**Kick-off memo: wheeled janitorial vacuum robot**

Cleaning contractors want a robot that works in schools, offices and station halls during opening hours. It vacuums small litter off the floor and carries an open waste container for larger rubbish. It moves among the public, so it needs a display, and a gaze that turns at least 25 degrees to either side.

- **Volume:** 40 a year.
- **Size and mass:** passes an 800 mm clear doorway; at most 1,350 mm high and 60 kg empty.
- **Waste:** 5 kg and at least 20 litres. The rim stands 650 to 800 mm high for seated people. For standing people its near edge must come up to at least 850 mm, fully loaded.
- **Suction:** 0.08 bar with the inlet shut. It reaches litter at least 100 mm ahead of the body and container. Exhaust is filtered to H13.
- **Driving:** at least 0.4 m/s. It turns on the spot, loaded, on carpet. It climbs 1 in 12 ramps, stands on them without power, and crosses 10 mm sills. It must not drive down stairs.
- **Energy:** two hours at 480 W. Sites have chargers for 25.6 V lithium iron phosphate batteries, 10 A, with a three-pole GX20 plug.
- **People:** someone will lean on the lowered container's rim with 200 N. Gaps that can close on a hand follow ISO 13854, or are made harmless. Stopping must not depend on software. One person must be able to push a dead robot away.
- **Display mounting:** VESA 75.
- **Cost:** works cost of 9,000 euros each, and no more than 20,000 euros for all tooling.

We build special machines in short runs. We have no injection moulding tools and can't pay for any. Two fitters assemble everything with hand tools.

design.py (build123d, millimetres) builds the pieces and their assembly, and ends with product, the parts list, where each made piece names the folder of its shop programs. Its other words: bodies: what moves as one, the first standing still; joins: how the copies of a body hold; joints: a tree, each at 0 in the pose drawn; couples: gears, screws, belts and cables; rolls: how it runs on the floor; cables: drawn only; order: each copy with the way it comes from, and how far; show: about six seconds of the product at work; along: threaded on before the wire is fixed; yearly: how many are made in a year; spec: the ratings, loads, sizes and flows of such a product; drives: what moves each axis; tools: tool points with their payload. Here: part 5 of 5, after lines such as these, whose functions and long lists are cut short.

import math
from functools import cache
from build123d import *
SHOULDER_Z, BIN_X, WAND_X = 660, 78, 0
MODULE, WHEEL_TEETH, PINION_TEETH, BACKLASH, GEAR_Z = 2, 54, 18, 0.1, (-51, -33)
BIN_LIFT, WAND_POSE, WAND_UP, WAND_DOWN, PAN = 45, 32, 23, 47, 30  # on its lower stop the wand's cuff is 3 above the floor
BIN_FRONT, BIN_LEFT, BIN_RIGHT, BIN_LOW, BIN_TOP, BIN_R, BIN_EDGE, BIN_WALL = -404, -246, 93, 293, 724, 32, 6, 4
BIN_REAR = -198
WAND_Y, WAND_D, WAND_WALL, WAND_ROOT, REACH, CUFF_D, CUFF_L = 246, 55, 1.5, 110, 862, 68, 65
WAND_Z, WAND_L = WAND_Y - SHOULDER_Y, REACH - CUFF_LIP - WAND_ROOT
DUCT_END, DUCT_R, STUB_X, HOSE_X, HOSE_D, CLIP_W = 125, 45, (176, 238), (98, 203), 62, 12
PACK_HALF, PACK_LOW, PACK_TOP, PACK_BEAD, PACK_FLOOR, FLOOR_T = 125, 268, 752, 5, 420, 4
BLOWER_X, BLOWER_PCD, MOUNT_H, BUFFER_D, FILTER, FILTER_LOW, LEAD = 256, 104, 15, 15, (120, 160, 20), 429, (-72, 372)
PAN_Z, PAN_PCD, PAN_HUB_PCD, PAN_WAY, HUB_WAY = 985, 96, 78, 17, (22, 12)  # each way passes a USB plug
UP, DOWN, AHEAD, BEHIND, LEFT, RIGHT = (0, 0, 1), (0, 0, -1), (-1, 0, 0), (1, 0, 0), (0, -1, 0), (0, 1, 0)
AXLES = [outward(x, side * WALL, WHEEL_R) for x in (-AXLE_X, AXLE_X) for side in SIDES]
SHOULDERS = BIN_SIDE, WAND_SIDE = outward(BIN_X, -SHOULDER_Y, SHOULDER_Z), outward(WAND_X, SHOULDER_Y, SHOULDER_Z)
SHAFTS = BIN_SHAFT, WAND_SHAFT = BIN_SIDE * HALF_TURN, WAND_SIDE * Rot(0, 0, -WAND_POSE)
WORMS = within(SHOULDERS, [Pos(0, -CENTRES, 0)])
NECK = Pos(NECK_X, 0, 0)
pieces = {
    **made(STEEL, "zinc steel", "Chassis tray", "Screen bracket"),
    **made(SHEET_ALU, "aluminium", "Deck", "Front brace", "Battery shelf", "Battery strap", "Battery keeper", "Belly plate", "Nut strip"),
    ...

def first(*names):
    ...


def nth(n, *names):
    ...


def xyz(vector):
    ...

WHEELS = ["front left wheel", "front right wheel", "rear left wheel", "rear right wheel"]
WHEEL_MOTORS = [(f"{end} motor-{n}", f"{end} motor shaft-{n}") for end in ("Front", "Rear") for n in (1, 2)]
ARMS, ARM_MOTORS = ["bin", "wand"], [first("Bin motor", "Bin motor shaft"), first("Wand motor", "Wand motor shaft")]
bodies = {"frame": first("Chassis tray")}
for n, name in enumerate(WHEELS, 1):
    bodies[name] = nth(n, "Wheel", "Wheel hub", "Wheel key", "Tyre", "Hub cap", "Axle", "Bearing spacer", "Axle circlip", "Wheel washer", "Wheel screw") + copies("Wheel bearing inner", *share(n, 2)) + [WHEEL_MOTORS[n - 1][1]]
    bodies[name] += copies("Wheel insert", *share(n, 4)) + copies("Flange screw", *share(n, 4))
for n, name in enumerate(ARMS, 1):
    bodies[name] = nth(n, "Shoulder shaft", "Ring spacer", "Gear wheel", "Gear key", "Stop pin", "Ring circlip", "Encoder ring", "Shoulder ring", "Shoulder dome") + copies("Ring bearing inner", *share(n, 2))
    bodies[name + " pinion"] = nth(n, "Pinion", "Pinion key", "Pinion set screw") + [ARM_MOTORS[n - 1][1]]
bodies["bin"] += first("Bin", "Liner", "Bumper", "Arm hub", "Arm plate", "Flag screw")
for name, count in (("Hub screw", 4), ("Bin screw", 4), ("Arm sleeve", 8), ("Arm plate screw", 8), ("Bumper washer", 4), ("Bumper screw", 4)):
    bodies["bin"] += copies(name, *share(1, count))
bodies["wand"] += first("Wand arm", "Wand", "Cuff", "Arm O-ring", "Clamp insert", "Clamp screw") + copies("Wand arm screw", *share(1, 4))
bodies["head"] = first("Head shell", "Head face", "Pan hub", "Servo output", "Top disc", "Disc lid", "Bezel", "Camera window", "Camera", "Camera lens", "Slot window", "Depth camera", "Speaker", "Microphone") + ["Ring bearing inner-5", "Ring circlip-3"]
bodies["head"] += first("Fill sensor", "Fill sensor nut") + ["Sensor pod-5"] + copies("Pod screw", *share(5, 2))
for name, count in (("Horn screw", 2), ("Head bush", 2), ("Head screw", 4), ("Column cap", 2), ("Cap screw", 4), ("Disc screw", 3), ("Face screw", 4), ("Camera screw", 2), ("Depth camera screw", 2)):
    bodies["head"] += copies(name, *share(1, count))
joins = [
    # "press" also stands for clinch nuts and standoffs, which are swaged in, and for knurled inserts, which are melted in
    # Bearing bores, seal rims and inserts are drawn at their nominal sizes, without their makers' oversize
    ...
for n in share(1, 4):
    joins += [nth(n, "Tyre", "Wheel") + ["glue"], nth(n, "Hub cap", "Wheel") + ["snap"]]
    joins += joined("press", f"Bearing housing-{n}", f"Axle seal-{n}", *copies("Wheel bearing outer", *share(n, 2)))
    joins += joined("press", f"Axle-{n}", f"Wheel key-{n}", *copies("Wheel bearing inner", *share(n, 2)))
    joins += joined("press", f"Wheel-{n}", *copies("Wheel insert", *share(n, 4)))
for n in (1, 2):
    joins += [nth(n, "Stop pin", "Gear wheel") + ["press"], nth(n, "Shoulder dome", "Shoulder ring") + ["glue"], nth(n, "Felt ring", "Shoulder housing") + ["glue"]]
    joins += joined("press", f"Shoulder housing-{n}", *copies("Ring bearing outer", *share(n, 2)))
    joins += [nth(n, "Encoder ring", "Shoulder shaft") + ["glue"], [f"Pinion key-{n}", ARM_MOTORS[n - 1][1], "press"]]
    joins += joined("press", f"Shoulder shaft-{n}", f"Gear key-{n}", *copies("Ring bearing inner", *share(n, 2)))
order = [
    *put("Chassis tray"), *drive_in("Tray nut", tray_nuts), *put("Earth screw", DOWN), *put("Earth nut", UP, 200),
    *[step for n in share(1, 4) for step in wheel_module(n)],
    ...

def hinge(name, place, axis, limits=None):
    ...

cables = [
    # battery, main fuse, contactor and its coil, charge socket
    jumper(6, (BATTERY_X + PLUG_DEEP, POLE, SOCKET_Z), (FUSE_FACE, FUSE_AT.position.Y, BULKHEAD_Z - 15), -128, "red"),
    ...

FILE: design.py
product = {
    "name": "Wheeled janitorial vacuum robot",
    "yearly": 40,
    "pieces": pieces,
    "bodies": bodies,
    "joins": joins,
    "joints": [
        *[hinge(name, place, LEFT) for name, place in zip(WHEELS, AXLES)],
        hinge("bin", BIN_SIDE, RIGHT, [0, BIN_LIFT]),
        hinge("wand", WAND_SIDE, RIGHT, [WAND_POSE - WAND_DOWN, WAND_POSE + WAND_UP]),
        *[hinge(name + " pinion", place, RIGHT) for name, place in zip(ARMS, WORMS)],
        hinge("head", NECK * Pos(0, 0, PAN_Z), UP, [-PAN, PAN]),
    ],
    "couples": [{"follows": name + " pinion", "drive": name, "ratio": -WHEEL_TEETH / PINION_TEETH, "between": nth(n, "Pinion", "Gear wheel")} for n, name in enumerate(ARMS, 1)],
    "drives": [
        *[{"joint": name, "by": list(motor), "rated": 7, "peak": 12, "speed": 360, "brake": name.startswith("rear")} for name, motor in zip(WHEELS, WHEEL_MOTORS)],
        {"joint": "bin", "by": ARM_MOTORS[0], "rated": 52, "peak": 55, "speed": 20, "brake": True},  # 18 N m x 3; its worm holds it, and the limiter slips at 57 N m
        {"joint": "wand", "by": ARM_MOTORS[1], "rated": 10, "peak": 15, "speed": 45, "brake": True},  # 3.5 N m x 3; its worm holds it, and the limiter slips at 18 N m
        {"joint": "head", "by": first("Servo", "Servo output"), "rated": 0.7, "peak": 2, "speed": 60},
    ],
    "tools": [
        {"on": "Liner-1", "at": [(BIN_FRONT + BIN_REAR) / 2, (BIN_LEFT + BIN_RIGHT) / 2, BIN_LOW + 150], "payload_kg": 5},
        {"on": "Cuff-1", "at": xyz((WAND_SHAFT * Pos(REACH, 0, WAND_Z)).position), "payload_kg": 0.2},
    ],
    "rolls": {"along": list(AHEAD), "wheels": [[name, f"Tyre-{n}"] for n, name in enumerate(WHEELS, 1)]},
    "cables": cables,
    "order": order,
    "show": [
        {"move": {"roll": 300, "head": -20}, "seconds": 1.2},
        {"move": {"wand": -14, "head": -28}, "seconds": 0.8},
        {"move": {"roll": 450}, "seconds": 1},
        {"move": {"wand": 30, "head": 25}, "seconds": 1.2},
        {"move": {"bin": 40, "head": 0}, "seconds": 2},
        {"move": {"bin": 0, "wand": 0}, "seconds": 2},
    ],
    "spec": {
        "grams": 45000,
        "volts": 25.6, "watts": 480, "run_hours": 2,
        "mates": [["Screen housing-1", "VESA 75"]],
        # 0.08 bar of suction with the wand shut, not of pressure: from the cuff into the bag, and from under the filter into the blower
        "flows": [{"of": "air", "bar": 0.08, "in": xyz((WAND_SHAFT * Pos(REACH - 5, 0, WAND_Z)).position), "out": [STUB_X[1] - 5, 0, SHOULDER_Z], "bore": 45},
                  {"of": "air", "bar": 0.08, "in": [BLOWER_X + 40, 55, PACK_FLOOR], "out": [BLOWER_X, 0, PACK_FLOOR - MOUNT_H - 7]}],
    },
}
